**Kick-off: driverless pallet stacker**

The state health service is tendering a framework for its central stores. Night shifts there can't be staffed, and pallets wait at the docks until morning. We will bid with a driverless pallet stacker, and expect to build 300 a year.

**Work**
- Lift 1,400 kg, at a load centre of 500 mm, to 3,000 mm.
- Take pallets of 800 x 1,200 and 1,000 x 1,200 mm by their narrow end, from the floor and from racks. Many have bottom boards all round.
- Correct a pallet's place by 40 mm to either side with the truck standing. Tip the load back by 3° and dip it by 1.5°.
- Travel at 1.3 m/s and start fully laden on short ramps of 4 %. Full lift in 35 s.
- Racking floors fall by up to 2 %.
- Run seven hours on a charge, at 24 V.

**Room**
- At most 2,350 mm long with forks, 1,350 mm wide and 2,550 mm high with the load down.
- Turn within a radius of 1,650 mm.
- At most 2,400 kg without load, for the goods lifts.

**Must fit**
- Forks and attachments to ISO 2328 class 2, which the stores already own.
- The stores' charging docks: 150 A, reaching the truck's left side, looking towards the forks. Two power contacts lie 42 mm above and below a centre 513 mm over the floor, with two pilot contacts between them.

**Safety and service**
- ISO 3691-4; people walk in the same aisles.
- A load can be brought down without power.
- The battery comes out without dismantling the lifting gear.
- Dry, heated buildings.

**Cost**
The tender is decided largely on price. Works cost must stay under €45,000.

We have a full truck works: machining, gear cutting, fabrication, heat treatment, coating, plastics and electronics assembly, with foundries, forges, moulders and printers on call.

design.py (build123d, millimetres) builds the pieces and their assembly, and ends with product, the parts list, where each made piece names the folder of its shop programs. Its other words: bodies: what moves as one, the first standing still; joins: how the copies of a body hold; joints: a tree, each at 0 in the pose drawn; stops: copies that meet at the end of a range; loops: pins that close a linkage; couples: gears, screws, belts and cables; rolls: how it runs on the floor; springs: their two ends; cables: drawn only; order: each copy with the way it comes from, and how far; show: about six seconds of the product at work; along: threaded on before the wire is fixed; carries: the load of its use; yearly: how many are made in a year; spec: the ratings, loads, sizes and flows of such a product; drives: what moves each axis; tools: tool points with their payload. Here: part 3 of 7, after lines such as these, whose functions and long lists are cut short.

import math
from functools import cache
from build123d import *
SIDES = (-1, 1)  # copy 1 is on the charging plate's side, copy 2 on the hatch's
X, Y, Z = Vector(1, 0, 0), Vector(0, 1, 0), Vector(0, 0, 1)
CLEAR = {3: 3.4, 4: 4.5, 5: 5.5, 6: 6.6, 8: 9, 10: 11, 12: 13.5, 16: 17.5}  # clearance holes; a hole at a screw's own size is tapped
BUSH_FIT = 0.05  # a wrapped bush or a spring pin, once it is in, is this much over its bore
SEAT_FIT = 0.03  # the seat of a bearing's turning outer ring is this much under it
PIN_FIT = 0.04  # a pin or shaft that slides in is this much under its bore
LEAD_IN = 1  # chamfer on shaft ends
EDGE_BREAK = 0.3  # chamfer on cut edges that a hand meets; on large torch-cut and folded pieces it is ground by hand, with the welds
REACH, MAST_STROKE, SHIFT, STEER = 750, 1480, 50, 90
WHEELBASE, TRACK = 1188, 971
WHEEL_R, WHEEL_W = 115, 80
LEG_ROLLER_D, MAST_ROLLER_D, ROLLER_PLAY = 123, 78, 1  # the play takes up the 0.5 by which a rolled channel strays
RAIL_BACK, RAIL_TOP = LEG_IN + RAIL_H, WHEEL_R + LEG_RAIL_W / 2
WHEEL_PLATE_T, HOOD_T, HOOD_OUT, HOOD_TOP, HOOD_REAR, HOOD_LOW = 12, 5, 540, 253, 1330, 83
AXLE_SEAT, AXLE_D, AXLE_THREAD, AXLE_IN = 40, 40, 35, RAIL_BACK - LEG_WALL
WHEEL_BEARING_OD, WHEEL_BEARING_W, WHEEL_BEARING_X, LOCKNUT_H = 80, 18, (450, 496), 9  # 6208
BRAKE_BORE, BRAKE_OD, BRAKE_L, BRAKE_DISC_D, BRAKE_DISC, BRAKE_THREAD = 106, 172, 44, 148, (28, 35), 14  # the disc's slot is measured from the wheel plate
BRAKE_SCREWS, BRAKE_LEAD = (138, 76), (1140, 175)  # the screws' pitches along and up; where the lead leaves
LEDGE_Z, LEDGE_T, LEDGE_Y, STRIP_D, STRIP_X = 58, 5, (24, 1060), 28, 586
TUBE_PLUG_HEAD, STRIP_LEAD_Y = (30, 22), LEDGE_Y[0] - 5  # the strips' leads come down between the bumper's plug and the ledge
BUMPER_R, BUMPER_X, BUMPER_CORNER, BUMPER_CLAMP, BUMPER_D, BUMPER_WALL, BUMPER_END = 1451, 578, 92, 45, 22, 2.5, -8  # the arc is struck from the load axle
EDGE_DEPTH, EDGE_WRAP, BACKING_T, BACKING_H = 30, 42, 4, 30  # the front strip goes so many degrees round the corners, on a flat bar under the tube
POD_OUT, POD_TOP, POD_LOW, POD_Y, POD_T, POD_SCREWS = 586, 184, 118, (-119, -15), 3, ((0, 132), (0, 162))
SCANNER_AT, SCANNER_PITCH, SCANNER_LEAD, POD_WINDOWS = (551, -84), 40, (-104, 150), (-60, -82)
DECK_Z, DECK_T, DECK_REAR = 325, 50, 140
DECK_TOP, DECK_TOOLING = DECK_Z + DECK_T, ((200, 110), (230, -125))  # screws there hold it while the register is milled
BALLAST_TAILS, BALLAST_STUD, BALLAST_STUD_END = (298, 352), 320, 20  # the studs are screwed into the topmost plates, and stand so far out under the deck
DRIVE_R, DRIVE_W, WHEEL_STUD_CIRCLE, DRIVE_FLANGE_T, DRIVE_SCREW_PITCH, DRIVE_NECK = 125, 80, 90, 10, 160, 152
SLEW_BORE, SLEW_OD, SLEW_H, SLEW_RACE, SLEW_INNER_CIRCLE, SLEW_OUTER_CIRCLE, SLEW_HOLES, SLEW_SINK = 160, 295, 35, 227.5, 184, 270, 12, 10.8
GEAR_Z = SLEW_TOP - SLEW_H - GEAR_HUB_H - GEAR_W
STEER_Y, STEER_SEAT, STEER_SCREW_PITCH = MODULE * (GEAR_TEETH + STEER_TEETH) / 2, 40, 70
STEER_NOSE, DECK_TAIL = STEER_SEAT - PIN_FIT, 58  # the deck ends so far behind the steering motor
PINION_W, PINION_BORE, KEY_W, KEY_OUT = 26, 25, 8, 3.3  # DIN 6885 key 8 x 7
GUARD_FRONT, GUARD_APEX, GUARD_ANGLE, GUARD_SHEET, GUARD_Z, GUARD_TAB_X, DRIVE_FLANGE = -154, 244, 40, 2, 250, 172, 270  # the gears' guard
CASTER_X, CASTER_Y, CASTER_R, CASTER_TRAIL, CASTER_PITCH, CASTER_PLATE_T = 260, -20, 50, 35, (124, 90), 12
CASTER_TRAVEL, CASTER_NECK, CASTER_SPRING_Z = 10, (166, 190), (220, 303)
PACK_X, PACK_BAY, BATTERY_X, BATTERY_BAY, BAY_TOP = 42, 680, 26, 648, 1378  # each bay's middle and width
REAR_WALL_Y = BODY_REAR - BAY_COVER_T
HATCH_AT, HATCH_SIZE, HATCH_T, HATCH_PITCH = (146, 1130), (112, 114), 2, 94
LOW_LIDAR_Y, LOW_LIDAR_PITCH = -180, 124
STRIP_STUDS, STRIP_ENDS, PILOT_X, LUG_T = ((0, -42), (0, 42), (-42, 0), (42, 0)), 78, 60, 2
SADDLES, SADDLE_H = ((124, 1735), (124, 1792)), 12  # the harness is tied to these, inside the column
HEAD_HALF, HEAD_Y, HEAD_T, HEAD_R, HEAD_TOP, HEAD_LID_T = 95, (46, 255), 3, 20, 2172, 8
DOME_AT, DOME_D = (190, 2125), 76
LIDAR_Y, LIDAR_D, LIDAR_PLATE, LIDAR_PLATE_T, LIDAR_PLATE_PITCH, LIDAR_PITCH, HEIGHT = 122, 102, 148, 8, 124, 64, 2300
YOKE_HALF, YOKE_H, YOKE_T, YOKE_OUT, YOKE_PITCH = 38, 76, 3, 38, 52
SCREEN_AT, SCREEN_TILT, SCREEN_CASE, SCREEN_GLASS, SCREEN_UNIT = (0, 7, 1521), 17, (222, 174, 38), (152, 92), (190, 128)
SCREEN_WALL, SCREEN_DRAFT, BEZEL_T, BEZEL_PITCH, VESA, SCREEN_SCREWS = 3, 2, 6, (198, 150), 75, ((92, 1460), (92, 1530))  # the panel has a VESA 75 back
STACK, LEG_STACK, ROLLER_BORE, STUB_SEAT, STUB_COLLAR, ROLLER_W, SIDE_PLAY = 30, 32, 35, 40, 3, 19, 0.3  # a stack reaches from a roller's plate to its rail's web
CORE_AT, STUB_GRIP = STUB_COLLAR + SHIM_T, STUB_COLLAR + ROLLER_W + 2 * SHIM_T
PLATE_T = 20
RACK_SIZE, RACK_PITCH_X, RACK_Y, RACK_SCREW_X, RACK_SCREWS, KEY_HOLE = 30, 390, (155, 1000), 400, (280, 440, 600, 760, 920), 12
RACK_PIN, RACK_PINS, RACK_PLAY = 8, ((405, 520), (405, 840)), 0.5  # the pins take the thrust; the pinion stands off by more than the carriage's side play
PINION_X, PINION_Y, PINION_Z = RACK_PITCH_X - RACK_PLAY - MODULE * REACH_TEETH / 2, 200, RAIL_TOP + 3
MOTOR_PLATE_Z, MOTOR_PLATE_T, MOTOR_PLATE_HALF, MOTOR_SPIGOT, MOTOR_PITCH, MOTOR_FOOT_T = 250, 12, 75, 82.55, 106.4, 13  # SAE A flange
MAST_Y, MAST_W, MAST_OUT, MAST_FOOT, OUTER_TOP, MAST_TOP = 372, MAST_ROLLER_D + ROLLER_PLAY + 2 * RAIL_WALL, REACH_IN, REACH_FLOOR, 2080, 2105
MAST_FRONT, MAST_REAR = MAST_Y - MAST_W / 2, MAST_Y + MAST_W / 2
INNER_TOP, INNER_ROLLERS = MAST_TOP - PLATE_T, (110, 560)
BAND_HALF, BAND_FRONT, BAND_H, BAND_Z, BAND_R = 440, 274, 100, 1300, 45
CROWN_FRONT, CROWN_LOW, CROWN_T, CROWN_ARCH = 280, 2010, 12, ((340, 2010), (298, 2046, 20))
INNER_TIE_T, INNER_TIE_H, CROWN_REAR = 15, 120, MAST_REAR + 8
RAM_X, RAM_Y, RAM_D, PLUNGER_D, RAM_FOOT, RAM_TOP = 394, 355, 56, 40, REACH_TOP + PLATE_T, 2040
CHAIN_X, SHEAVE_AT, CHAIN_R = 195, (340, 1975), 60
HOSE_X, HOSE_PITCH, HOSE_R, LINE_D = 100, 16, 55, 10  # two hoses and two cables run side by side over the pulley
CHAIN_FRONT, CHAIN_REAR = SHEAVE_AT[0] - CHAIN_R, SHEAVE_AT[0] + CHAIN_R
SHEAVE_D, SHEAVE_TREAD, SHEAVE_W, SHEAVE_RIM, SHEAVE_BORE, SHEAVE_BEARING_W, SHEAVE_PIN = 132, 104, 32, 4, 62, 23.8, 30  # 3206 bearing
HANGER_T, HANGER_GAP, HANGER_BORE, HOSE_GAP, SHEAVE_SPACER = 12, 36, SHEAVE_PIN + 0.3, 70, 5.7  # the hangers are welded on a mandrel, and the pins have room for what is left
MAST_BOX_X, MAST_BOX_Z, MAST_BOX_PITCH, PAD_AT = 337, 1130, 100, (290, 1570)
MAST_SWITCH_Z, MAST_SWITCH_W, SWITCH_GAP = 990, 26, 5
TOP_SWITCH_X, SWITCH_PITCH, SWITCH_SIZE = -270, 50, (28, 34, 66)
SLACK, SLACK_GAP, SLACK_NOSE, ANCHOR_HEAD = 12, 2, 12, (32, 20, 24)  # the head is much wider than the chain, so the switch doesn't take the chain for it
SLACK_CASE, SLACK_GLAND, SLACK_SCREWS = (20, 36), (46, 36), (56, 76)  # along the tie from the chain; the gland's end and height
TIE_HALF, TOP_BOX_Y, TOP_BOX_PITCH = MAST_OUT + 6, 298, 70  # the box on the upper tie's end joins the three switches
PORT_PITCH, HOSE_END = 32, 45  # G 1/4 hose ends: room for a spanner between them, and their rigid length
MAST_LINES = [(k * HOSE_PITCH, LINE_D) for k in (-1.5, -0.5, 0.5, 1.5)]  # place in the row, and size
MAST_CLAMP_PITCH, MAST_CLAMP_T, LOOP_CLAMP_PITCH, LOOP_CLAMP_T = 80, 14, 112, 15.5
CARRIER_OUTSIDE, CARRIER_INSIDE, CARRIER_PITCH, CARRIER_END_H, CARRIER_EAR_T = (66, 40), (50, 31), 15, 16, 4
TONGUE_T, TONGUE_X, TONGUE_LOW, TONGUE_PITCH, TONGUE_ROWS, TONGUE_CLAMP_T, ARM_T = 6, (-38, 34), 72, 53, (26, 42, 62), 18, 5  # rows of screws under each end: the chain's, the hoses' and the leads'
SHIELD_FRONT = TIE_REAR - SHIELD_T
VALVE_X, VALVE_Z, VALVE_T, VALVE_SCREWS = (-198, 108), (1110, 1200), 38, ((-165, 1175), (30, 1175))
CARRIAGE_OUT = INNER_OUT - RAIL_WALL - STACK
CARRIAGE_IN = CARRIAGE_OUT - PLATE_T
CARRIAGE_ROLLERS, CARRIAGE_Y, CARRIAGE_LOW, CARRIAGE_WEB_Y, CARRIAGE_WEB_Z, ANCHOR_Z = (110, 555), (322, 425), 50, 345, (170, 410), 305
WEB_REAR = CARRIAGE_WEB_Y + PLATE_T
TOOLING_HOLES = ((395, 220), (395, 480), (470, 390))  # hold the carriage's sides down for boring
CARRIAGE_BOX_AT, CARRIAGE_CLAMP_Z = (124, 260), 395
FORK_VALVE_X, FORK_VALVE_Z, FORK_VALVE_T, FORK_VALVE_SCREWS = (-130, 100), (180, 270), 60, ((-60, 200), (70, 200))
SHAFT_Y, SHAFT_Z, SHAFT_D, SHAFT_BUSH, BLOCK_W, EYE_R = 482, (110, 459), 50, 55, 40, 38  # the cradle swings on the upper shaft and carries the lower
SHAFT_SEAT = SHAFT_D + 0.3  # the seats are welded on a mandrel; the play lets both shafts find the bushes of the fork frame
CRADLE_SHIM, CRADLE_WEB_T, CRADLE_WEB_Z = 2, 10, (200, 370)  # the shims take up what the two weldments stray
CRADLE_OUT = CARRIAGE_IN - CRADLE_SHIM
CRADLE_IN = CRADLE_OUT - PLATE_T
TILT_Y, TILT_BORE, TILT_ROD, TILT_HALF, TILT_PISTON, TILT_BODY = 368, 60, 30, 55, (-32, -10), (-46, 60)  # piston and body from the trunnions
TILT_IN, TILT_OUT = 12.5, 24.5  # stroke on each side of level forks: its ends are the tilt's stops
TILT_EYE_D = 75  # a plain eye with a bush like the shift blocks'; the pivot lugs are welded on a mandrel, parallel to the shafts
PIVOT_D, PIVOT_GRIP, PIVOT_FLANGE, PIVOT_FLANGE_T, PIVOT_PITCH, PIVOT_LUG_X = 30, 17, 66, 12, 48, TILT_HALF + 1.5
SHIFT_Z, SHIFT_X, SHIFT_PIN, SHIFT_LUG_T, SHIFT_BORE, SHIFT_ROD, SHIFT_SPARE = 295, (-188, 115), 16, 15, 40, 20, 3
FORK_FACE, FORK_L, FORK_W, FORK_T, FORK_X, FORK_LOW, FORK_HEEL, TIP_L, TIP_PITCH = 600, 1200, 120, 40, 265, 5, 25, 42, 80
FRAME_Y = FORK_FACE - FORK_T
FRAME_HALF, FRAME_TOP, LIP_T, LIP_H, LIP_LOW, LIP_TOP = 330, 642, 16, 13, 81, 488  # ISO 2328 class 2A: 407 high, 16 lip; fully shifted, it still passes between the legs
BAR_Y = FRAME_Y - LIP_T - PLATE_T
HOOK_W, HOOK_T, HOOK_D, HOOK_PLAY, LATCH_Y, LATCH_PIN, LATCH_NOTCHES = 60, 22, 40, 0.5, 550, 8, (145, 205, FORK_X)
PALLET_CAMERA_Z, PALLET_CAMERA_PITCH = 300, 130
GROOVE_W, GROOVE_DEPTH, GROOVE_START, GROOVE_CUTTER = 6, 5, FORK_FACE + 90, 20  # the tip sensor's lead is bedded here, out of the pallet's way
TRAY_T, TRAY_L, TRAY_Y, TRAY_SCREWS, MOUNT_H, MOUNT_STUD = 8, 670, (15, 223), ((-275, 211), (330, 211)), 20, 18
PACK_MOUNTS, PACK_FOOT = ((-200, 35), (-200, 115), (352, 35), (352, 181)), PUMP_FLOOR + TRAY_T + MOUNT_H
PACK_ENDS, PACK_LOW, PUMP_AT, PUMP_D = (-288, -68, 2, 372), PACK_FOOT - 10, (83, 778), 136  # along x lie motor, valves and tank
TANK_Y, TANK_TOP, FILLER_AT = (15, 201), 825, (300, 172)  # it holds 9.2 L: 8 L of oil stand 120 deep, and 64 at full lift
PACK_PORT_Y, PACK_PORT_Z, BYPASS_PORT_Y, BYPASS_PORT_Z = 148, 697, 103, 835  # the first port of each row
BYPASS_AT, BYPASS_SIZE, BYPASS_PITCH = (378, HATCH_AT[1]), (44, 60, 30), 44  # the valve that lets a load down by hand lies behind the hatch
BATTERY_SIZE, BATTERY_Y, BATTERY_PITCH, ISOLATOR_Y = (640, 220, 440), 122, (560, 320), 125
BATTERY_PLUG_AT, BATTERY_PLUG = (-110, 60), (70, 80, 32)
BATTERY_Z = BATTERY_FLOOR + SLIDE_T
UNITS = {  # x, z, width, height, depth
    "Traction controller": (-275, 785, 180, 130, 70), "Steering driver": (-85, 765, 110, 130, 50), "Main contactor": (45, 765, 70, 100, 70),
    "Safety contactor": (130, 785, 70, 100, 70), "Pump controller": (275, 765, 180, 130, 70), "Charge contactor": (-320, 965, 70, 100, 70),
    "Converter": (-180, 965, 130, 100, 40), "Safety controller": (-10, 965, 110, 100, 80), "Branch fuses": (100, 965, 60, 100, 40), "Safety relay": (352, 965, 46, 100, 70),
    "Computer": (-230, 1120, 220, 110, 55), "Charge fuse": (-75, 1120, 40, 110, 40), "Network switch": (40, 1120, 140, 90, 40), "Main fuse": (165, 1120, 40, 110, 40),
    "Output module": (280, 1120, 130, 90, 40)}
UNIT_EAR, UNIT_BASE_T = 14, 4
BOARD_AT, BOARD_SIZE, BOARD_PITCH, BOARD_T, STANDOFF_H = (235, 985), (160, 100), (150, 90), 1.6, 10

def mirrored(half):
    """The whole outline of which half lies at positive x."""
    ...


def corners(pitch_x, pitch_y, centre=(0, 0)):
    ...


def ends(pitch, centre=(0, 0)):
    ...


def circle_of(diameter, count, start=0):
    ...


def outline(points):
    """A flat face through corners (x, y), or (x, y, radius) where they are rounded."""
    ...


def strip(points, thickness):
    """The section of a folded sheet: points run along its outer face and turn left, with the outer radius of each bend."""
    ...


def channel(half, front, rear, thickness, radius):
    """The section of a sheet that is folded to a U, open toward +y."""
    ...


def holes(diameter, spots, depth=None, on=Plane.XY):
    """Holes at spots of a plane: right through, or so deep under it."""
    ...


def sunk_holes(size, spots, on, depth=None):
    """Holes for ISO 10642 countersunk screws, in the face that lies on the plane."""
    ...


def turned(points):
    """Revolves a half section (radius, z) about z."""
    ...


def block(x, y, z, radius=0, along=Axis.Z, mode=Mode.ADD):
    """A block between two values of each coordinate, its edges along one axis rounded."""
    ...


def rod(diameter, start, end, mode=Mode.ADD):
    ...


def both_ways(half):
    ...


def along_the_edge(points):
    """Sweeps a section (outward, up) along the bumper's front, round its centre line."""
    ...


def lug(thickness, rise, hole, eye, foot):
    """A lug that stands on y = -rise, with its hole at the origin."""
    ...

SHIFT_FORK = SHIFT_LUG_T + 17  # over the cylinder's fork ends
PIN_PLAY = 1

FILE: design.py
def make_crown_band():
    with BuildPart() as band:
        extrude(Plane.XY.offset(CROWN_LOW) * channel(BAND_HALF, CROWN_FRONT, MAST_REAR, CROWN_T, BAND_R), amount=MAST_TOP - CROWN_LOW)
        extrude(Plane.XZ * outline(mirrored(CROWN_ARCH)), amount=-MAST_FRONT, mode=Mode.SUBTRACT)
    return band.part


def make_crown_plate():
    with BuildPart() as plate:
        extrude(outline(mirrored([(BAND_HALF - CROWN_T, CROWN_FRONT + CROWN_T, BAND_R - CROWN_T + 1), (BAND_HALF - CROWN_T, CROWN_REAR, 4)])), amount=PLATE_T)
        sunk_holes(12, mirrored([(RAM_X, RAM_Y)]), Plane.XY.offset(PLATE_T))
    return plate.part


def make_crown_rib():
    with BuildPart() as rib:  # makes a channel of the crown, which carries the sheaves
        extrude(outline(mirrored([(MAST_OUT - 40, CROWN_ARCH[1][1], 20), (MAST_OUT, INNER_TOP), (MAST_OUT, MAST_TOP)])), amount=PLATE_T)
    return rib.part


def make_sheave_hanger():
    return lug(HANGER_T, INNER_TOP - SHEAVE_AT[1], HANGER_BORE, 32, 40)


def make_sheave():
    half, rim, tread, bore, seat = SHEAVE_W / 2, SHEAVE_D / 2, SHEAVE_TREAD / 2, (SHEAVE_BORE - SEAT_FIT) / 2, -SHEAVE_BEARING_W / 2
    with BuildPart() as sheave:
        turned([(bore - 3, -half), (rim, -half), (rim, SHEAVE_RIM - half), (tread, SHEAVE_RIM - half), (tread, half - SHEAVE_RIM), (rim, half - SHEAVE_RIM), (rim, half),
                (bore + LEAD_IN, half), (bore, half - LEAD_IN), (bore, seat), (bore - 3, seat)])
    return sheave.part


def make_sheave_spacer():
    with BuildPart() as spacer:
        turned([(SHEAVE_PIN / 2 + 0.1, 0), (19, 0), (19, SHEAVE_SPACER), (SHEAVE_PIN / 2 + 0.1, SHEAVE_SPACER)])
    return spacer.part

def make_hose_pulley():
    half, rim, floor, bore = HOSE_GAP / 2 - 0.75, HOSE_R + 6, HOSE_R - LINE_D / 2, SHEAVE_PIN / 2 + 0.1
    grooves = [(r, x + s * (d / 2 + 1)) for x, d in MAST_LINES for r, s in ((rim, -1), (floor, -1), (floor, 1), (rim, 1))]
    with BuildPart() as pulley:
        turned([(bore, -half), (rim, -half), *grooves, (rim, half), (bore, half)])
    return pulley.part


# ---------------------------------------------------------------- Fork carriage, tilt cradle, side shift and forks

def make_carriage_side():
    (front, rear), eye, top = CARRIAGE_Y, (SHAFT_Y + EYE_R, SHAFT_Z[1] + EYE_R), INNER_TOP - MAST_STROKE
    with BuildPart() as plate:
        extrude(outline([(front, CARRIAGE_LOW, 5), (rear, CARRIAGE_LOW, 5), (rear, 230, 60), (eye[0], SHAFT_Z[1] - 34, 40), (*eye, EYE_R), (SHAFT_Y - 20, eye[1], 20),
                         (MAST_REAR + 3, top - 46, 20), (MAST_REAR - 14, top, 20), (front, top, 5)]), amount=PLATE_T)
        holes(STUB_SEAT, [(MAST_Y, z) for z in CARRIAGE_ROLLERS])
        holes(SHAFT_SEAT, [(SHAFT_Y, SHAFT_Z[1])])
        holes(CLEAR[6], TOOLING_HOLES)
    return plate.part


def make_carriage_web():
    x, z = CARRIAGE_BOX_AT
    with BuildPart() as plate:
        block(both_ways(CARRIAGE_IN), CARRIAGE_WEB_Z, (0, PLATE_T))
        holes(5, [(x, z + s * MAST_BOX_PITCH / 2) for s in SIDES])
        holes(4, ends(MAST_CLAMP_PITCH, (HOSE_X, CARRIAGE_CLAMP_Z)))
        holes(6, FORK_VALVE_SCREWS)
    return plate.part


def make_anchor_shelf():
    inner = CHAIN_X - 40
    with BuildPart() as plate:
        extrude(outline([(inner, WEB_REAR), (CARRIAGE_IN, WEB_REAR), (CARRIAGE_IN, CARRIAGE_Y[1]), (inner, CARRIAGE_Y[1], 20)]), amount=PLATE_T)
        holes(CLEAR[16], [(CHAIN_X, CHAIN_REAR)])
    return plate.part


def make_tilt_beam():
    with BuildPart() as beam:  # takes the tilt cylinder's 27 kN to the carriage's sides
        block(both_ways(CARRIAGE_IN), (CARRIAGE_Y[0], CARRIAGE_Y[1] - 5), (0, PLATE_T))
    return beam.part


def make_cradle_arm():
    with BuildPart() as arm:
        with BuildSketch():
            with Locations((SHAFT_Y, sum(SHAFT_Z) / 2)):
                SlotCenterToCenter(SHAFT_Z[1] - SHAFT_Z[0], 2 * EYE_R, rotation=90)
        extrude(amount=PLATE_T)
        holes(SHAFT_SEAT, [(SHAFT_Y, SHAFT_Z[0])])
        holes(SHAFT_BUSH, [(SHAFT_Y, SHAFT_Z[1])])
    return arm.part


def make_cradle_web():
    with BuildPart() as web:
        block(both_ways(CRADLE_IN), CRADLE_WEB_Z, (0, CRADLE_WEB_T))
    return web.part


def shift_shaft(span):
    """A shaft with a circlip groove outside each end of its half span."""
    (thickness, groove, _), radius = CIRCLIPS[SHAFT_D], (SHAFT_D - PIN_FIT) / 2
    grip = span + PIN_PLAY / 2
    slot, end = grip + thickness + 0.15, grip + thickness + 6.15
    half = [(radius, grip), (groove / 2, grip), (groove / 2, slot), (radius, slot), (radius, end - LEAD_IN), (radius - LEAD_IN, end), (0, end)]
    with BuildPart() as shaft:
        turned([*((r, -z) for r, z in reversed(half)), *half])
    return shaft.part


def make_shift_shaft():
    return shift_shaft(CARRIAGE_OUT)


def make_cradle_shaft():
    return shift_shaft(CRADLE_OUT)


def make_shift_block():
    eye, foot = EYE_R + 2, BAR_Y - SHAFT_Y
    with BuildPart() as piece:  # cut back on one side, where the fork's hook passes
        extrude(outline([(-eye, -eye, 30), (foot - 16, -eye, 20), (foot, -4), (foot, eye + 16), (-eye, eye - 2, 30)]), amount=BLOCK_W)
        holes(SHAFT_BUSH, [(0, 0)])
    return piece.part


def make_barrel_lug():
    return lug(SHIFT_LUG_T, CRADLE_IN + SHIFT_X[0], SHIFT_PIN, 17, 22)


def make_rod_lug():
    return lug(SHIFT_LUG_T, FRAME_Y - LIP_T - SHAFT_Y, SHIFT_PIN, 17, 32)


def make_fork_frame():
    with BuildPart() as frame:
        with BuildSketch():
            add(outline(mirrored([(HOOK_W / 2 + 6, LIP_LOW + 30, 6), (HOOK_W / 2 + 6, LIP_LOW), (FRAME_HALF, LIP_LOW, 6), (FRAME_HALF, FRAME_TOP, 42)])))  # the forks come off at the middle notch
            add(outline(mirrored([(FORK_X + HOOK_W / 2 + 5, LIP_TOP, 4), (FORK_X + HOOK_W / 2 + 5, FRAME_TOP - 44, 16)])), mode=Mode.SUBTRACT)
            with Locations(*mirrored([(x, LIP_TOP) for x in LATCH_NOTCHES])):
                RectangleRounded(LATCH_PIN + 0.6, 20, 3, mode=Mode.SUBTRACT)
            with Locations(*mirrored([(220, SHIFT_Z)])):
                RectangleRounded(130, 130, 20, mode=Mode.SUBTRACT)
        extrude(amount=LIP_T)
        holes(20, [(0, PALLET_CAMERA_Z)])
        holes(5, mirrored([(PALLET_CAMERA_PITCH / 2, PALLET_CAMERA_Z)]))
    return frame.part


FORK_BAR_H, FORK_BAR_HALF = 110, 305  # shifted, the bars stay inside the reach carriage's sides


def make_fork_bar():
    with BuildPart() as bar:
        extrude(outline(mirrored([(HOOK_W / 2 + 6, 17, 6), (HOOK_W / 2 + 6, 0), (FORK_BAR_HALF, 0, 4), (FORK_BAR_HALF, FORK_BAR_H, 4)])), amount=PLATE_T)
    return bar.part


FORK_END = FORK_FACE + FORK_L - TIP_L


def fork_grooves(depth):
    """The cutter's track, so deep in both sides of the blade: a fork fits either hand."""
    with BuildSketch() as tracks:
        with Locations(*mirrored([((FORK_W + GROOVE_CUTTER) / 2 - depth, (GROOVE_START + FORK_END) / 2)])):
            SlotCenterToCenter(FORK_END - GROOVE_START, GROOVE_CUTTER, rotation=90)
    return tracks.sketch


def make_fork():
    middle = Plane.XY.offset(FORK_LOW + FORK_T / 2)
    section = strip([(FRAME_Y, LIP_TOP + HOOK_T), (FRAME_Y, FORK_LOW, FORK_HEEL + FORK_T), (FORK_END, FORK_LOW)], FORK_T)
    with BuildPart() as fork:
        extrude(Plane.YZ * section, amount=FORK_W / 2, both=True)
        holes(6, mirrored([(TIP_PITCH / 2, FORK_LOW + FORK_T / 2)]), 15, Plane((0, FORK_END, 0), -X, Y))
        extrude(middle * fork_grooves(GROOVE_DEPTH), amount=GROOVE_W / 2, both=True, mode=Mode.SUBTRACT)
        for s in SIDES:  # the grooves' lips are broken
            extrude(middle.offset(s * GROOVE_W / 2) * fork_grooves(EDGE_BREAK), amount=s * EDGE_BREAK, taper=45, mode=Mode.SUBTRACT)
    return fork.part


def make_fork_hook():
    lip, back = -LIP_T - HOOK_PLAY, -HOOK_D
    with BuildPart() as hook:  # for an ISO 2328 class 2 lip
        extrude(outline([(0, 0), (0, HOOK_T), (back, HOOK_T), (back, 1 - LIP_H), (lip, 1 - LIP_H), (lip, 0)]), amount=HOOK_W / 2, both=True)
        holes(12, [(LATCH_Y - FRAME_Y, 0)], on=Plane.XZ)
    return hook.part


# ---------------------------------------------------------------- Standard parts

CIRCLIPS = {16: (1, 15.2, 3), 30: (1.5, 28.6, 4.2), 35: (1.5, 33, 4.7), 50: (2, 47, 6)}  # DIN 471: thickness, groove, width
CAP_HEAD = {3: 5.5, 4: 7, 5: 8.5, 6: 10, 8: 13, 10: 16, 12: 18, 16: 24}
NUTS = {6: (10, 5.2), 16: (24, 14.8)}  # ISO 4032: across flats, height
JAM_NUT_H = 8  # ISO 4035 M16


@cache
def make_screw(standard, size, length):
    radius = size / 2
    head, key = {
        "ISO4762": ([(radius, 0), (CAP_HEAD.get(size, 0) / 2, 0), (CAP_HEAD.get(size, 0) / 2, 0.9 * size), (CAP_HEAD.get(size, 0) / 2 - 0.1 * size, size), (0, size)], 0.8),
        "ISO7380": ([(radius, 0), (0.875 * size, 0), (0.875 * size, 0.1 * size), (0.7 * size, 0.38 * size), (0.4 * size, 0.55 * size), (0, 0.55 * size)], 0.62),
        "ISO10642": ([(radius, -0.62 * size), (1.12 * size, 0), (0, 0)], 0.62),
        "TAPPING": ([(radius, 0), (0.95 * size, 0), (0.95 * size, 0.4 * size), (0.6 * size, 0.7 * size), (0, 0.7 * size)], 0.5)}[standard]
    with BuildPart() as screw:
        turned([(0, -length), (radius - 0.1 * size, -length), (radius, 0.1 * size - length), *head])
        with BuildSketch(Plane.XY.offset(head[-1][1])):
            RegularPolygon(key * radius, 6, major_radius=False)
        extrude(amount=-0.4 * size, mode=Mode.SUBTRACT)
    return screw.part


@cache
def make_nut(size, height=None):
    with BuildPart() as nut:
        with BuildSketch():
            RegularPolygon(NUTS[size][0] / 2, 6, major_radius=False)
            Circle(size / 2, mode=Mode.SUBTRACT)
        extrude(amount=height or NUTS[size][1])
    return nut.part


@cache
def ring(bore, outside, start, end):
    with BuildPart() as piece:
        turned([(bore / 2, start), (outside / 2, start), (outside / 2, end), (bore / 2, end)])
    return piece.part


@cache
def make_circlip(shaft):
    thickness, groove, width = CIRCLIPS[shaft]
    with BuildPart() as clip:
        with BuildSketch():
            Circle(groove / 2 + width)
            Circle(groove / 2, mode=Mode.SUBTRACT)
            Rectangle(shaft / 7, shaft, align=(Align.CENTER, Align.MAX), mode=Mode.SUBTRACT)
        extrude(amount=thickness)
    return clip.part


def inner_race(bore, race, start, end):
    middle, ridge = (start + end) / 2, race / 14
    with BuildPart() as piece:
        turned([(bore / 2, start), (race / 2 - 0.25, start), (race / 2 - 0.25, middle - ridge), (race / 2 + ridge, middle), (race / 2 - 0.25, middle + ridge), (race / 2 - 0.25, end), (bore / 2, end)])
    return piece.part


def outer_race(race, outside, start, end, middle=None, edge=0.5):
    middle, ridge = (start + end) / 2 if middle is None else middle, race / 14
    with BuildPart() as piece:
        turned([(race / 2 + 0.25, start), (outside / 2, start, edge), (outside / 2, end, edge), (race / 2 + 0.25, end),
                (race / 2 + 0.25, middle + ridge - 0.35), (race / 2 + ridge + 0.1, middle), (race / 2 + 0.25, middle - ridge + 0.35)])
    return piece.part


ROLLER_RACE = 48


def make_roller_core():
    return inner_race(ROLLER_BORE, ROLLER_RACE, CORE_AT, CORE_AT + ROLLER_W)


def roller(diameter, stack):
    """A mast roller's outer ring: its tread runs on the flanges' whole width, its face on the web."""
    return outer_race(ROLLER_RACE, diameter, STUB_COLLAR + 0.5, stack - SIDE_PLAY, CORE_AT + ROLLER_W / 2, 1)


def make_leg_roller():
    return roller(LEG_ROLLER_D, LEG_STACK)


def make_mast_roller():
    return roller(MAST_ROLLER_D, STACK)


def make_wheel_bearing_inner():
    return inner_race(AXLE_D, 58, 0, WHEEL_BEARING_W)


def make_wheel_bearing_outer():
    return outer_race(58, WHEEL_BEARING_OD, 0, WHEEL_BEARING_W)


def make_sheave_bearing_inner():
    return inner_race(SHEAVE_PIN, 44, *both_ways(SHEAVE_BEARING_W / 2))


def make_sheave_bearing_outer():
    return outer_race(44, SHEAVE_BORE, *both_ways(SHEAVE_BEARING_W / 2))


def make_locknut():
    with BuildPart() as nut:
        add(ring(AXLE_THREAD, 52, 0, LOCKNUT_H))
        with PolarLocations(26, 4):
            Box(4, 5, 2 * LOCKNUT_H, mode=Mode.SUBTRACT)
    return nut.part


def make_slew_outer():
    with BuildPart() as piece:
        add(outer_race(SLEW_RACE, SLEW_OD, 0, SLEW_H, edge=1.5))
        with Locations((0, 0, SLEW_H)), PolarLocations(SLEW_OUTER_CIRCLE / 2, SLEW_HOLES):
            CounterBoreHole(CLEAR[10] / 2, 8.75, SLEW_SINK)
    return piece.part


def make_slew_inner():
    with BuildPart() as piece:
        add(inner_race(SLEW_BORE, SLEW_RACE, 0, SLEW_H))
        holes(10, circle_of(SLEW_INNER_CIRCLE, SLEW_HOLES))
    return piece.part


def make_ballast_stud():
    with BuildPart() as stud:
        rod(16, (0, 0, 0), (0, 0, -BALLAST_STUD))
    return stud.part


def make_standoff():
    with BuildPart() as piece:
        with BuildSketch():
            RegularPolygon(2.75, 6, major_radius=False)
        extrude(amount=STANDOFF_H)
        rod(3, (0, 0, 0), (0, 0, -6))
        holes(3, [(0, 0)], 7, Plane.XY.offset(STANDOFF_H))
    return piece.part


def make_rubber_mount():
    with BuildPart() as mount:
        turned([(0, -MOUNT_STUD), (4, -MOUNT_STUD), (4, 0), (15, 0), (15, MOUNT_H), (4, MOUNT_H), (4, MOUNT_H - 9), (0, MOUNT_H - 9)])
    return mount.part


def make_grommet(hole, wall):
    bore, lip = hole / 2 - 2, hole / 2 + (2 if hole > 20 else 1.2)
    with BuildPart() as grommet:
        turned([(bore, -1.5), (lip, -1.5), (lip, 0), (hole / 2, 0), (hole / 2, wall), (lip, wall), (lip, wall + 1.5), (bore, wall + 1.5)])
    return grommet.part


def make_cable_saddle():
    with BuildPart() as saddle:
        block(both_ways(7), both_ways(9), (0, SADDLE_H), 2)
        block(both_ways(7), both_ways(3), (SADDLE_H - 4, SADDLE_H - 2), mode=Mode.SUBTRACT)
        holes(4, [(0, 0)], 7, Plane((0, 0, 0), X, -Z))
    return saddle.part


def make_tube_plug():
    bore, (head, height) = BUMPER_D / 2 - BUMPER_WALL + 0.25, TUBE_PLUG_HEAD  # its ribs are squeezed
    with BuildPart() as plug:
        turned([(0, -12), (bore - LEAD_IN, -12), (bore, LEAD_IN - 12), (bore, 0), (head / 2, 0, 2), (head / 2, height, 2), (0, height)])
    return plug.part


def make_rack_pin():
    with BuildPart() as pin:
        add(ring(RACK_PIN - 3, RACK_PIN + BUSH_FIT, -RACK_SIZE - 10, 0))
        block((0, RACK_PIN), both_ways(0.5), (-RACK_SIZE - 10, 0), mode=Mode.SUBTRACT)
    return pin.part


def make_cable_lug(barrel):
    with BuildPart() as terminal:
        rod(barrel + 8, (0, 0, 0), (0, 0, -LUG_T))
        block((0, 14), both_ways(barrel / 2 - 1), (0, -LUG_T))
        rod(barrel, (13, 0, -barrel / 2), (13 + 1.6 * barrel, 0, -barrel / 2))
        holes(6.4, [(0, 0)])
    return terminal.part


def make_chain_anchor(length):
    width, depth, height = ANCHOR_HEAD
    pin = height - depth / 2
    with BuildPart() as anchor:  # its clevis head is round about the chain's pin, and so stays clear of the sheave's rims
        rod(16, (0, 0, 0), (0, 0, -length))
        block(both_ways(width / 2), both_ways(depth / 2), (0, pin))
        rod(depth, (-width / 2, 0, pin), (width / 2, 0, pin))
    return anchor.part


def make_carrier_end():
    """The energy chain's end link: its first pin lies at z = 0, and its two ears on the hoses' face of the tongue."""
    (width, depth), (inside, opening), face = CARRIER_OUTSIDE, CARRIER_INSIDE, TONGUE_T / 2
    with BuildPart() as link_end:
        block(both_ways(width / 2), both_ways(depth / 2), (-CARRIER_END_H, 0), 3)
        block(both_ways(inside / 2), both_ways(opening / 2), (-CARRIER_END_H, 0), mode=Mode.SUBTRACT)
        for s in SIDES:
            block((s * (TONGUE_PITCH / 2 - 5), s * width / 2), (face, face + CARRIER_EAR_T), (-TONGUE_ROWS[0] - 8, -CARRIER_END_H / 2))
        holes(CLEAR[5], ends(TONGUE_PITCH, (0, -TONGUE_ROWS[0])), on=Plane.XZ)
    return link_end.part


def make_fork_latch():
    with BuildPart() as latch:
        turned([(0, -HOOK_T - 6), (LATCH_PIN / 2, -HOOK_T - 6), (LATCH_PIN / 2, -20), (6, -20), (6, 0), (8, 0), (8, 7), (4, 7), (4, 14), (12.5, 20), (12.5, 31, 3), (0, 31)])
    return latch.part


# ---------------------------------------------------------------- Wheels, motors and hydraulics, bought as units

BRAKE_X = RAIL_BACK + WHEEL_PLATE_T


def make_load_wheel():
    x0, x1 = (TRACK - WHEEL_W) / 2, (TRACK + WHEEL_W) / 2
    seat, first, second = (WHEEL_BEARING_OD - SEAT_FIT) / 2, WHEEL_BEARING_X[0] + WHEEL_BEARING_W, WHEEL_BEARING_X[1]
    hub, rim, web, near, far = BRAKE_BORE / 2 - 1, BRAKE_OD / 2 + 2, BRAKE_X + BRAKE_L + 2, BRAKE_X + BRAKE_DISC[0] + 0.2, BRAKE_X + BRAKE_DISC[1] - 0.2
    recess = [(hub, x0), (hub, near), (BRAKE_DISC_D / 2, near), (BRAKE_DISC_D / 2, far), (hub, far), (hub, web), (rim, web), (rim, x0)]  # the brake's disc turns with the hub
    with BuildPart() as wheel:
        turned([(r, x - TRACK / 2, *rest) for r, x, *rest in ((seat, x0), *recess, (WHEEL_R, x0, 6), (WHEEL_R, x1, 6), (seat, x1), (seat, second), (seat - 4, second), (seat - 4, first), (seat, first))])
    return wheel.part


def make_wheel_brake():
    bore, slot, (near, far) = BRAKE_BORE / 2, BRAKE_DISC_D / 2 + 0.5, BRAKE_DISC
    with BuildPart() as brake:  # magnet, springs and armature before the disc, and a flange behind it
        turned([(bore, 0), (BRAKE_OD / 2, 0), (BRAKE_OD / 2, BRAKE_L, 1), (bore, BRAKE_L), (bore, far), (slot, far), (slot, near), (bore, near)])
        holes(6, corners(*BRAKE_SCREWS), BRAKE_THREAD, Plane((0, 0, 0), X, -Z))
    return brake.part


DRIVE_HUB = (32, 46)  # the output flange, along the wheel's axis
DRIVE_PILOT_H, MOTOR_SHIELD = 15, 26  # the gearbox's neck centres it in the steering gear; the motor's end shields have no fins
MOTOR_Z = (GEAR_Z + DRIVE_PILOT_H, 545, 600, 626)  # motor, brake, encoder, top


def make_drive_gearbox():
    with BuildPart() as gearbox:
        block((DRIVE_HUB[1] + 2, DRIVE_FLANGE / 2), both_ways(68), (DRIVE_R, GEAR_Z - DRIVE_FLANGE_T), 14)
        rod(DRIVE_FLANGE, (0, 0, DRIVE_R), (0, 0, GEAR_Z), Mode.INTERSECT)  # the housing swings inside the flange's circle
        rod(DRIVE_FLANGE, (0, 0, GEAR_Z - DRIVE_FLANGE_T), (0, 0, GEAR_Z))
        rod(140, (DRIVE_HUB[1] + 2, 0, DRIVE_R), (115, 0, DRIVE_R))
        rod(DRIVE_NECK - 0.1, (0, 0, GEAR_Z), (0, 0, MOTOR_Z[0]))
        rod(45.1, (DRIVE_HUB[1], 0, DRIVE_R), (100, 0, DRIVE_R), Mode.SUBTRACT)
        holes(CLEAR[12], corners(DRIVE_SCREW_PITCH, DRIVE_SCREW_PITCH), DRIVE_FLANGE_T, Plane.XY.offset(GEAR_Z))
    return gearbox.part


def make_drive_motor():
    with BuildPart() as motor:
        rod(146, (0, 0, MOTOR_Z[0]), (0, 0, MOTOR_Z[1]))
        with Locations((0, 0, (MOTOR_Z[0] + MOTOR_Z[1]) / 2)), PolarLocations(73, 24):
            Box(10, 8, MOTOR_Z[1] - MOTOR_Z[0] - 2 * MOTOR_SHIELD, mode=Mode.SUBTRACT)
    return motor.part


def make_drive_brake():
    with BuildPart() as brake:
        turned([(0, MOTOR_Z[1]), (66, MOTOR_Z[1]), (66, MOTOR_Z[1] + 14), (74, MOTOR_Z[1] + 14), (74, MOTOR_Z[2], 3), (0, MOTOR_Z[2])])
    return brake.part


def make_drive_encoder():
    with BuildPart() as encoder:
        turned([(0, MOTOR_Z[2]), (29, MOTOR_Z[2]), (29, MOTOR_Z[3], 3), (0, MOTOR_Z[3])])
    return encoder.part


def make_drive_shaft():
    with BuildPart() as shaft:
        turned([(0, 18), (25, 18), (25, DRIVE_HUB[0]), (60, DRIVE_HUB[0]), (60, DRIVE_HUB[1]), (22.5, DRIVE_HUB[1]), (22.5, 99.8), (0, 99.8)])
        holes(12, circle_of(WHEEL_STUD_CIRCLE, 5))
    return shaft.part


def make_drive_wheel():
    half = DRIVE_W / 2
    with BuildPart() as wheel:
        turned([(25.05, DRIVE_HUB[0] - 12), (85, DRIVE_HUB[0] - 12), (88, -half), (DRIVE_R, -half, 8), (DRIVE_R, half, 8), (88, half), (85, DRIVE_HUB[0]), (25.05, DRIVE_HUB[0])])
        holes(CLEAR[12], circle_of(WHEEL_STUD_CIRCLE, 5))
    return wheel.part


STEER_PINION_Z = GEAR_Z - 1
STEER_NOSE_END, MOTOR_FLANGE_T = STEER_PINION_Z + PINION_W + 6, 10


def make_steering_motor():
    with BuildPart() as motor:
        block(both_ways(45), both_ways(45), (0, MOTOR_FLANGE_T), 8)
        turned([(PINION_BORE / 2 + 0.05, STEER_NOSE_END - DECK_TOP), (STEER_NOSE / 2, STEER_NOSE_END - DECK_TOP), (STEER_NOSE / 2, 0), (38, 0), (38, 85), (31, 85), (31, 185), (28, 185), (28, 215, 3), (0, 215), (0, -20), (PINION_BORE / 2 + 0.05, -20)])
        holes(CLEAR[8], corners(STEER_SCREW_PITCH, STEER_SCREW_PITCH))
    return motor.part


def keyed_shaft(collar, top):
    """A motor's output shaft above the pinion's underside: key, tapped end, and a collar for the pinion to stop on."""
    radius = PINION_BORE / 2 - 0.01
    with BuildPart() as shaft:
        turned([(0, 0.5), (radius - 0.5, 0.5), (radius, 1), (radius, PINION_W), (16, PINION_W), (16, collar), (radius, collar), (radius, top), (0, top)])
        block((0, radius + KEY_OUT - 0.3), both_ways(KEY_W / 2 - 0.01), (3, PINION_W - 1))
        holes(8, [(0, 0)], 22, Plane((0, 0, 0), X, -Z))
    return shaft.part


def make_steering_shaft():
    return keyed_shaft(STEER_NOSE_END - STEER_PINION_Z - 0.2, DECK_TOP - STEER_PINION_Z - 20.2)


def make_reach_motor():
    with BuildPart() as motor:
        with BuildSketch():
            SlotOverall(MOTOR_PITCH + 26, 34, rotation=90)
            Circle(45)
        extrude(amount=MOTOR_FOOT_T)
        turned([(0, -6), (MOTOR_SPIGOT / 2 - 0.03, -6), (MOTOR_SPIGOT / 2 - 0.03, 0), (38, 0), (38, 85), (42, 85), (42, 135), (39, 135), (39, 140), (42, 140), (42, 180, 4), (0, 180)])  # the brake sits on top
        block((-44, 0), both_ways(26), (30, 80), 4, Axis.X)
        rod(PINION_BORE + 0.1, (0, 0, -6), (0, 0, 40), Mode.SUBTRACT)
        holes(CLEAR[12], [(0, s * MOTOR_PITCH / 2) for s in SIDES])
    return motor.part


def make_reach_shaft():
    face = MOTOR_PLATE_Z + MOTOR_PLATE_T - PINION_Z
    return keyed_shaft(face - 6.2, face + 39.8)


def make_caster_housing():
    mouth, shoulder = CASTER_NECK[0] + CASTER_TRAVEL, CASTER_NECK[1]
    with BuildPart() as housing:
        block(both_ways(CASTER_PITCH[0] / 2 + 13), both_ways(CASTER_PITCH[1] / 2 + 13), (DECK_Z - CASTER_PLATE_T, DECK_Z), 10)
        turned([(27.05, mouth), (42, mouth), (42, DECK_Z), (0, DECK_Z), (0, CASTER_SPRING_Z[1]), (32.05, CASTER_SPRING_Z[1]), (32.05, shoulder), (27.05, shoulder)])
        holes(CLEAR[12], corners(*CASTER_PITCH))
    return housing.part


def make_caster_plunger():
    (low, high), top = CASTER_NECK, CASTER_SPRING_Z[0]
    with BuildPart() as plunger:  # slides in the housing between its two collars, and carries the swivel's bearing
        turned([(17.55, 160), (36, 160), (36, low), (27, low), (27, high), (32, high), (32, top), (0, top), (0, top - 8), (17.55, top - 8)])
    return plunger.part


def make_caster_spring():
    return ring(46, 56, *CASTER_SPRING_Z)


def make_caster_swivel():
    top = CASTER_SPRING_Z[0] - 8.2
    with BuildPart() as swivel:
        turned([(0, 135), (30, 135), (30, 159.8), (17.5, 159.8), (17.5, top), (0, top)])
        extrude(Plane.YZ * outline([(-24, 136), (CASTER_TRAIL - 22, CASTER_R - 22, 18), (CASTER_TRAIL + 26, CASTER_R - 22, 18), (24, 136)]), amount=13, both=True)
        holes(20.1, [(CASTER_TRAIL, CASTER_R)], on=Plane.YZ)
    return swivel.part


def make_caster_wheels():
    half = [(10, 13.3), (CASTER_R, 13.3, 4), (CASTER_R, 46, 4), (0, 46)]
    with BuildPart() as wheels:
        turned([*((r, -z, *rest) for r, z, *rest in reversed(half)), *half])
    return wheels.part


TILT_PORTS, PORT_H = (15, 15 + PORT_PITCH), 9  # along the barrel; a port's boss stands so high
SHIFT_CLOSED, SHIFT_STROKE = SHIFT_X[1] - SHIFT_X[0] - SHIFT - SHIFT_SPARE, 2 * (SHIFT + SHIFT_SPARE)
SHIFT_BODY = (SHIFT_PIN + 15, SHIFT_CLOSED - SHIFT_PIN - 20)
SHIFT_PORTS = (SHIFT_BODY[0] + 14, SHIFT_BODY[1] - 30)


def make_tilt_barrel():
    """A short cylinder along x, with a bushed socket for a pivot pin on each side of the origin."""
    outside = TILT_BORE / 2 + 5
    with BuildPart() as barrel:
        rod(2 * outside, (TILT_BODY[0], 0, 0), (TILT_BODY[1], 0, 0))
        chamfer(barrel.edges().filter_by(GeomType.CIRCLE), 2)
        block(both_ways(24), both_ways(TILT_HALF), both_ways(outside + 1), 6, Axis.Y)
        for x in TILT_PORTS:
            rod(20, (x, 0, 0), (x, 0, outside + PORT_H))
        for s in SIDES:
            rod(PIVOT_D, (0, s * (TILT_HALF - PIVOT_GRIP - 1), 0), (0, s * TILT_HALF, 0), Mode.SUBTRACT)
        rod(TILT_BORE, (TILT_PISTON[0], 0, 0), (TILT_PISTON[1] + TILT_IN + TILT_OUT, 0, 0), Mode.SUBTRACT)
        rod(TILT_ROD + 0.1, (0, 0, 0), (TILT_BODY[1], 0, 0), Mode.SUBTRACT)
    return barrel.part


def make_tilt_rod():
    eye = SHAFT_Y - TILT_Y - TILT_IN
    with BuildPart() as piece:  # its eye lies round the cradle's shaft
        rod(TILT_BORE - 0.1, (TILT_PISTON[0], 0, 0), (TILT_PISTON[1], 0, 0))
        rod(TILT_ROD, (TILT_PISTON[0], 0, 0), (eye, 0, 0))
        rod(TILT_EYE_D, (eye, -BLOCK_W / 2, 0), (eye, BLOCK_W / 2, 0))
        holes(SHAFT_BUSH, [(eye, 0)], on=Plane.XZ)
    return piece.part


def fork_end(x, way):
    """A fork end of the shift cylinder, round a pin along y."""
    pin, width, gap = SHIFT_PIN, SHIFT_FORK, SHIFT_LUG_T + 1
    with BuildPart() as end:
        rod(2 * pin - 2, (x, -width / 2, 0), (x, width / 2, 0))
        block((x, x + way * (pin + 15)), both_ways(width / 2), both_ways(0.8 * pin))
        block((x - way * pin, x + way * (pin + 6)), both_ways(gap / 2), both_ways(pin), mode=Mode.SUBTRACT)
        holes(pin, [(x, 0)], on=Plane.XZ)
    return end.part


def make_shift_barrel():
    """A double-acting cylinder along x, its rear pin at the origin."""
    start, end = SHIFT_BODY
    with BuildPart() as barrel:
        rod(SHIFT_BORE + 10, (start, 0, 0), (end, 0, 0))
        chamfer(barrel.edges().filter_by(GeomType.CIRCLE), 2)
        add(fork_end(0, 1))
        for x in SHIFT_PORTS:
            rod(20, (x, 0, 0), (x, SHIFT_BORE / 2 + 5 + PORT_H, 0))
        rod(SHIFT_BORE, (start + 15, 0, 0), (start + 40 + SHIFT_STROKE, 0, 0), Mode.SUBTRACT)
        rod(SHIFT_ROD + 0.1, (start + 15, 0, 0), (end, 0, 0), Mode.SUBTRACT)
    return barrel.part


def make_shift_rod():
    piston = SHIFT_BODY[0] + 15
    with BuildPart() as piece:
        rod(SHIFT_BORE - 0.1, (piston, 0, 0), (piston + 25, 0, 0))
        rod(SHIFT_ROD, (piston, 0, 0), (SHIFT_CLOSED - SHIFT_PIN - 14, 0, 0))
        add(fork_end(SHIFT_CLOSED, -1))
    return piece.part


RAM_BASE, RAM_PISTON, RAM_BORE, RAM_PORT_Z = 50, 40, 46, 35


def make_lift_barrel():
    top, room = RAM_TOP - RAM_FOOT, RAM_BASE + RAM_PISTON + MAST_STROKE
    with BuildPart() as barrel:
        turned([(6, 0), (RAM_D / 2 - 1, 0), (RAM_D / 2, 1), (RAM_D / 2, top - 2), (RAM_D / 2 - 2, top), (PLUNGER_D / 2 + 0.05, top), (PLUNGER_D / 2 + 0.05, room), (RAM_BORE / 2, room),
                (RAM_BORE / 2, RAM_BASE), (0, RAM_BASE), (0, 20), (6, 20)])
        holes(16, [(0, RAM_PORT_Z)], 16, Plane.XZ.offset(RAM_D / 2))
    return barrel.part


def make_lift_plunger():
    top = INNER_TOP - RAM_FOOT
    with BuildPart() as plunger:
        turned([(0, RAM_BASE), (RAM_BORE / 2 - 0.05, RAM_BASE), (RAM_BORE / 2 - 0.05, RAM_BASE + RAM_PISTON), (PLUNGER_D / 2, RAM_BASE + RAM_PISTON), (PLUNGER_D / 2, top), (6, top), (6, top - 26), (0, top - 26)])
    return plunger.part


def make_burst_valve():
    with BuildPart() as valve:
        rod(16, (0, 0, -12), (0, 0, 0))
        with BuildSketch():
            RegularPolygon(11, 6, major_radius=False)
        extrude(amount=24)
    return valve.part

PUMP_BACK, PUMP_TERMINALS = PUMP_AT[0] + PUMP_D / 2, (-150, -110)


def make_power_pack():
    """Coils, filter, terminals and filler all face the bay's opening."""
    (end, left, right, far), (y, z) = PACK_ENDS, PUMP_AT
    middle, top, (foot, _) = (left + right) / 2, z + PUMP_D / 2, PACK_MOUNTS[0]
    with BuildPart() as pack:
        block((right, far), TANK_Y, (PACK_LOW, TANK_TOP), 6, Axis.X)  # tank
        block((PACK_MOUNTS[2][0] - 20, far), TANK_Y, (PACK_LOW, PACK_FOOT), mode=Mode.SUBTRACT)
        block((left, right), (TANK_Y[0], PUMP_BACK), (PACK_LOW, top), 6, Axis.X)  # pump, filter and lift valves
        block((left, right), (y, PACK_PORT_Y + 2 * PORT_PITCH + 10), (PACK_LOW, 2 * PACK_PORT_Z - PACK_LOW), 3, Axis.X)  # the ports to the mast lie in its left face
        rod(PUMP_D, (end, y, z), (left, y, z))  # motor
        block((foot - 18, foot + 18), (PACK_MOUNTS[0][1] - 16, PACK_MOUNTS[1][1] + 16), (PACK_FOOT, z - 30), 6)
        for x in PUMP_TERMINALS:
            rod(20, (x, y, z), (x, PUMP_BACK + 26, z))
        for s in SIDES:
            rod(34, (middle, y, z + 42 * s), (middle, PUMP_BACK + 45, z + 42 * s))  # coils of the lift and the lowering valve
        rod(32, (middle, y, z), (middle, PUMP_BACK + 30, z))  # the filter's cap
        rod(36, (*FILLER_AT, TANK_TOP - 8), (FILLER_AT[0], FILLER_AT[1] + 24, TANK_TOP + 16))  # filler and breather; its lip is higher than the tank's top
        holes(8, [(-x, y) for x, y in PACK_MOUNTS], MOUNT_STUD + 2, Plane((0, 0, PACK_FOOT), -X, -Z))
    return pack.part


def make_lowering_valve():
    width, height, depth = BYPASS_SIZE
    with BuildPart() as valve:
        block(both_ways(width / 2), both_ways(height / 2), (0, depth), 3)
        turned([(0, depth), (7, depth), (7, depth + 14), (15, depth + 14), (15, depth + 30, 3), (0, depth + 30)])
        holes(CLEAR[5], [(0, s * BYPASS_PITCH / 2) for s in SIDES])
    return valve.part


def manifold(x, z, y, stems, screws):
    """A flat block that is screwed to a plate at y[0], with a cartridge valve and its two coils standing at each of the stems."""
    face = Plane((0, y[1], 0), X, Y if y[1] > y[0] else -Y)
    spots = [(across, up * face.y_dir.Z) for across, up in screws]
    with BuildPart() as valves:
        block(x, y, z, 3, Axis.Y)
        for stem in stems:
            rod(34, (stem, sum(y) / 2, z[1]), (stem, sum(y) / 2, z[1] + 80))
        holes(CLEAR[6], spots, on=face)
        holes(11, spots, abs(y[1] - y[0]) - VALVE_GRIP, face)
    return valves.part


VALVE_GRIP = 15


def make_valve_block():
    return manifold(VALVE_X, VALVE_Z, (SHIELD_FRONT, SHIELD_FRONT - VALVE_T), [-130], VALVE_SCREWS)


def make_fork_valves():
    return manifold(FORK_VALVE_X, FORK_VALVE_Z, (WEB_REAR, WEB_REAR + FORK_VALVE_T), [-34, 8], FORK_VALVE_SCREWS)


# ---------------------------------------------------------------- Electrical units and sensors, bought

BATTERY_BOSS, BATTERY_THREAD = REAR_WALL_Y - BATTERY_Y, 14


def make_battery():
    (length, width, height), (plug_w, plug_l, plug_h) = BATTERY_SIZE, BATTERY_PLUG
    knob, (x, y) = (ISOLATOR_Y - BATTERY_Y, HATCH_AT[1] - BATTERY_Z), (BATTERY_PLUG_AT[0] - BATTERY_X, BATTERY_PLUG_AT[1] + plug_l / 2 - BATTERY_Y)
    with BuildPart() as battery:
        block(both_ways(length / 2), both_ways(width / 2), (0, height), 6)
        rod(64, (length / 2 - 24, *knob), (length / 2, *knob), Mode.SUBTRACT)
        rod(40, (length / 2 - 24, *knob), (length / 2 - 2, *knob))  # isolator, behind the hatch
        for s in SIDES:
            block((s * length / 2, s * (length / 2 - 6)), both_ways(30), (height - 20, height + 40), 15, Axis.X)  # for the crane's hooks
        holes(24, [(0, height + 18)], on=Plane.YZ)
        block((x - plug_w / 2, x + plug_w / 2), (y, y + 60), (height, height + plug_h), 3)  # socket
        block((x - plug_w / 2 + 5, x + plug_w / 2 - 5), (y, y + 35), (height + 5, height + plug_h - 5), mode=Mode.SUBTRACT)
        for x, z in corners(*BATTERY_PITCH, (0, height / 2)):
            rod(24, (x, 0, z), (x, BATTERY_BOSS, z))
            rod(8, (x, BATTERY_BOSS - BATTERY_THREAD, z), (x, BATTERY_BOSS, z), Mode.SUBTRACT)
    return battery.part


def make_battery_plug():
    width, length, height = BATTERY_PLUG
    with BuildPart() as plug:
        block(both_ways(width / 2), both_ways(length / 2), (0, height), 3)
        block(both_ways(width / 2 - 5), (0, length / 2 + 35), (5, height - 5))
    return plug.part


def unit_holes(width, height):
    """A panel unit has ears above and below: one screw in each, or two if it is wide."""
    return corners(width - 30, height + UNIT_EAR) if width > 150 else [(0, s * (height + UNIT_EAR) / 2) for s in SIDES]


def make_unit(name):
    _, _, width, height, depth = UNITS[name]
    with BuildPart() as unit:
        block(both_ways(width / 2), both_ways(height / 2 + UNIT_EAR), (0, UNIT_BASE_T), 4)
        block(both_ways(width / 2), both_ways(height / 2), (UNIT_BASE_T, depth - 10), 5)
        for s in SIDES:
            block(both_ways(width / 2 - 8), (s * (height / 2 - 6), s * (height / 2 - 24)), (depth - 10, depth), 2)  # terminals and keyed sockets
        holes(CLEAR[5], unit_holes(width, height))
    return unit.part


def eared_box(width, length, height, pitch):
    """A sensor's case on z = 0, with an ear for an M5 screw at each end."""
    with BuildPart() as case:
        block(both_ways(length / 2), both_ways(width / 2), (0, height), 5)
        block(both_ways(pitch / 2 + 8), both_ways(10), (0, UNIT_BASE_T), 4)
        holes(CLEAR[5], [(s * pitch / 2, 0) for s in SIDES])
    return case.part


def make_wire_sensor():
    return eared_box(40, 80, 44, MAST_BOX_PITCH)


def make_mast_box():
    return eared_box(40, 84, 42, MAST_BOX_PITCH)


def make_top_box():
    return eared_box(40, 56, 48, TOP_BOX_PITCH)


def make_carriage_box():
    return eared_box(40, 84, 26, MAST_BOX_PITCH)


def make_mast_switch():
    return eared_box(MAST_SWITCH_W, 84, 20, MAST_BOX_PITCH)


def make_limit_switch():
    return eared_box(*SWITCH_SIZE, SWITCH_PITCH)


def make_slack_switch():
    level, (end, height) = SLACK + ANCHOR_HEAD[2] - SLACK_NOSE / 2, SLACK_GLAND
    with BuildPart() as switch:  # the anchor's head, on the z axis, covers the whole of its nose under load, and none of it when dropped
        block(SLACK_CASE, both_ways(14), (0, height + 10), 3)
        block((SLACK_CASE[0], SLACK_SCREWS[1] + 8), both_ways(10), (0, UNIT_BASE_T), 3)
        rod(SLACK_NOSE, (ANCHOR_HEAD[0] / 2 + SLACK_GAP, 0, level), (SLACK_CASE[0], 0, level))
        rod(14, (SLACK_CASE[1], 0, height), (end, 0, height))
        holes(CLEAR[5], [(x, 0) for x in SLACK_SCREWS])
    return switch.part


def make_low_lidar():
    return eared_box(42, 104, 66, LOW_LIDAR_PITCH)


def make_pallet_camera():
    return eared_box(44, 110, 30, PALLET_CAMERA_PITCH)


def make_scanner():
    height = POD_TOP - POD_T - POD_LOW
    with BuildPart() as scanner:
        block(both_ways(30), both_ways(32), (-height, 0), 5)
        turned([(0, -height - 26), (22, -height - 26, 3), (27, -height), (0, -height)])
        holes(4, [(0, s * SCANNER_PITCH / 2) for s in SIDES], 12)
    return scanner.part


def make_front_strip():
    back, front, top, low = BACKING_T / 2, BACKING_T / 2 + EDGE_DEPTH, -BUMPER_D / 2, -BUMPER_D / 2 - BACKING_H
    with BuildPart() as edge:
        along_the_edge([(back, low), (front, low, 14), (front, top, 14), (back, top)])
    return edge.part


def make_side_strip():
    with BuildPart() as edge:
        with BuildSketch():
            Circle(STRIP_D / 2)
            Rectangle(STRIP_D, LEDGE_T, align=(Align.MAX, Align.CENTER), mode=Mode.SUBTRACT)
        extrude(amount=(LEDGE_Y[1] - LEDGE_Y[0]) / 2, both=True)
    return edge.part


def make_tip_sensor():
    with BuildPart() as tip:
        extrude(outline(mirrored([(FORK_W / 2, 0), (FORK_W / 2, TIP_L, 14)])), amount=FORK_T / 2, both=True)
        holes(CLEAR[6], mirrored([(TIP_PITCH / 2, 0)]), on=Plane.XZ)
        holes(11.5, mirrored([(TIP_PITCH / 2, 0)]), TIP_L - 20, Plane((0, TIP_L, 0), -X, Y))
        holes(18, [(0, 0)], 2, Plane((0, TIP_L, 0), -X, Y))
    return tip.part


LIDAR_H, LIDAR_BASE, LIDAR_CAP = HEIGHT - HEAD_TOP - LIDAR_PLATE_T, 24, 22


def make_lidar_base():
    with BuildPart() as base:
        turned([(0, 0), (LIDAR_D / 2, 0), (LIDAR_D / 2, LIDAR_BASE), (0, LIDAR_BASE)])
        holes(5, corners(LIDAR_PITCH, LIDAR_PITCH)[::3], 12, Plane((0, 0, 0), Y, -Z))
    return base.part


def make_lidar_window():
    with BuildPart() as window:
        rod(LIDAR_D - 2, (0, 0, LIDAR_BASE), (0, 0, LIDAR_H - LIDAR_CAP))
    return window.part


def make_lidar_cap():
    with BuildPart() as cap:
        turned([(0, LIDAR_H - LIDAR_CAP), (LIDAR_D / 2, LIDAR_H - LIDAR_CAP), (LIDAR_D / 2, LIDAR_H, 5), (0, LIDAR_H)])
    return cap.part


def sensor_body(front):
    """A tower sensor between its yoke's ears, looking along z."""
    half = YOKE_HALF - YOKE_T
    with BuildPart() as body:
        turned([(0, -20), (half - 1, -20, 4), *front])
        rod(22, (-half, 0, 0), (half, 0, 0))
        for s in SIDES:
            holes(5, [(0, 0)], 10, Plane((s * half, 0, 0), Y, s * X))
    return body.part


def dome(diameter, base, height):
    with BuildPart() as lens:
        turned([(0, base), (diameter / 2, base), (diameter / 2, base + height, 0.9 * min(height, diameter / 2)), (0, base + height)])
    return lens.part


def make_upper_sensor():
    return sensor_body([(YOKE_HALF - YOKE_T - 1, 22, 4), (0, 22)])


def make_upper_dome():
    return dome(54, 22, 14)


def make_lower_sensor():
    return sensor_body([(YOKE_HALF - YOKE_T - 1, 12), (22, 18), (0, 18)])


def make_lower_dome():
    return dome(40, 18, 20)


def make_touch_panel():
    back = SCREEN_WALL - SCREEN_CASE[2]
    with BuildPart() as panel:
        block(both_ways(SCREEN_UNIT[0] / 2), both_ways(SCREEN_UNIT[1] / 2), (back, -SCREEN_WALL - 0.3), 3)
        block(both_ways(SCREEN_GLASS[0] / 2 - 0.4), both_ways(SCREEN_GLASS[1] / 2 - 0.4), (-BEZEL_T, -1.5), 3)
        holes(4, corners(VESA, VESA), 8, Plane((0, 0, back), X, -Z))
    return panel.part


BARREL_D, BARREL_L, PANEL_NUT_H = 22, 16, 6


def fitting(front, depth=26):
    """A fitting for a 22 mm hole: front is its half section over the panel, its terminals lie behind the thread."""
    with BuildPart() as piece:
        turned([(0, -depth), (BARREL_D / 2 - 2, -depth), (BARREL_D / 2 - 2, -BARREL_L), (BARREL_D / 2, -BARREL_L), (BARREL_D / 2, 0), *front])
    return piece.part


def make_panel_nut():
    with BuildPart() as nut:
        add(ring(BARREL_D, 29, -PANEL_NUT_H, 0))
        with PolarLocations(14.5, 8):
            Cylinder(1.4, 2 * PANEL_NUT_H, mode=Mode.SUBTRACT)
    return nut.part


def make_stop_button():
    return fitting([(15, 0), (15, 11, 1), (9, 11), (9, 18), (0, 18)], 46)


def make_stop_head():
    return dome(42, 18, 16)


def make_console_button():
    return fitting([(14, 0), (14, 3), (12.5, 4), (12.5, 24, 2), (0, 24)])


def make_key_switch():
    with BuildPart() as switch:
        add(make_console_button())
        block(both_ways(1.2), both_ways(4.5), (10, 24), mode=Mode.SUBTRACT)
    return switch.part


def make_side_lamp():
    return fitting([(17, 0), (17, 8, 6), (0, 8)])


def make_dome_lamp():
    return fitting([(DOME_D / 2, 0), (DOME_D / 2, 16, 14), (0, 16)])


def make_speaker():
    return fitting([(44, 0), (44, 12, 3), (38, 12), (37, 10), (0, 10)])
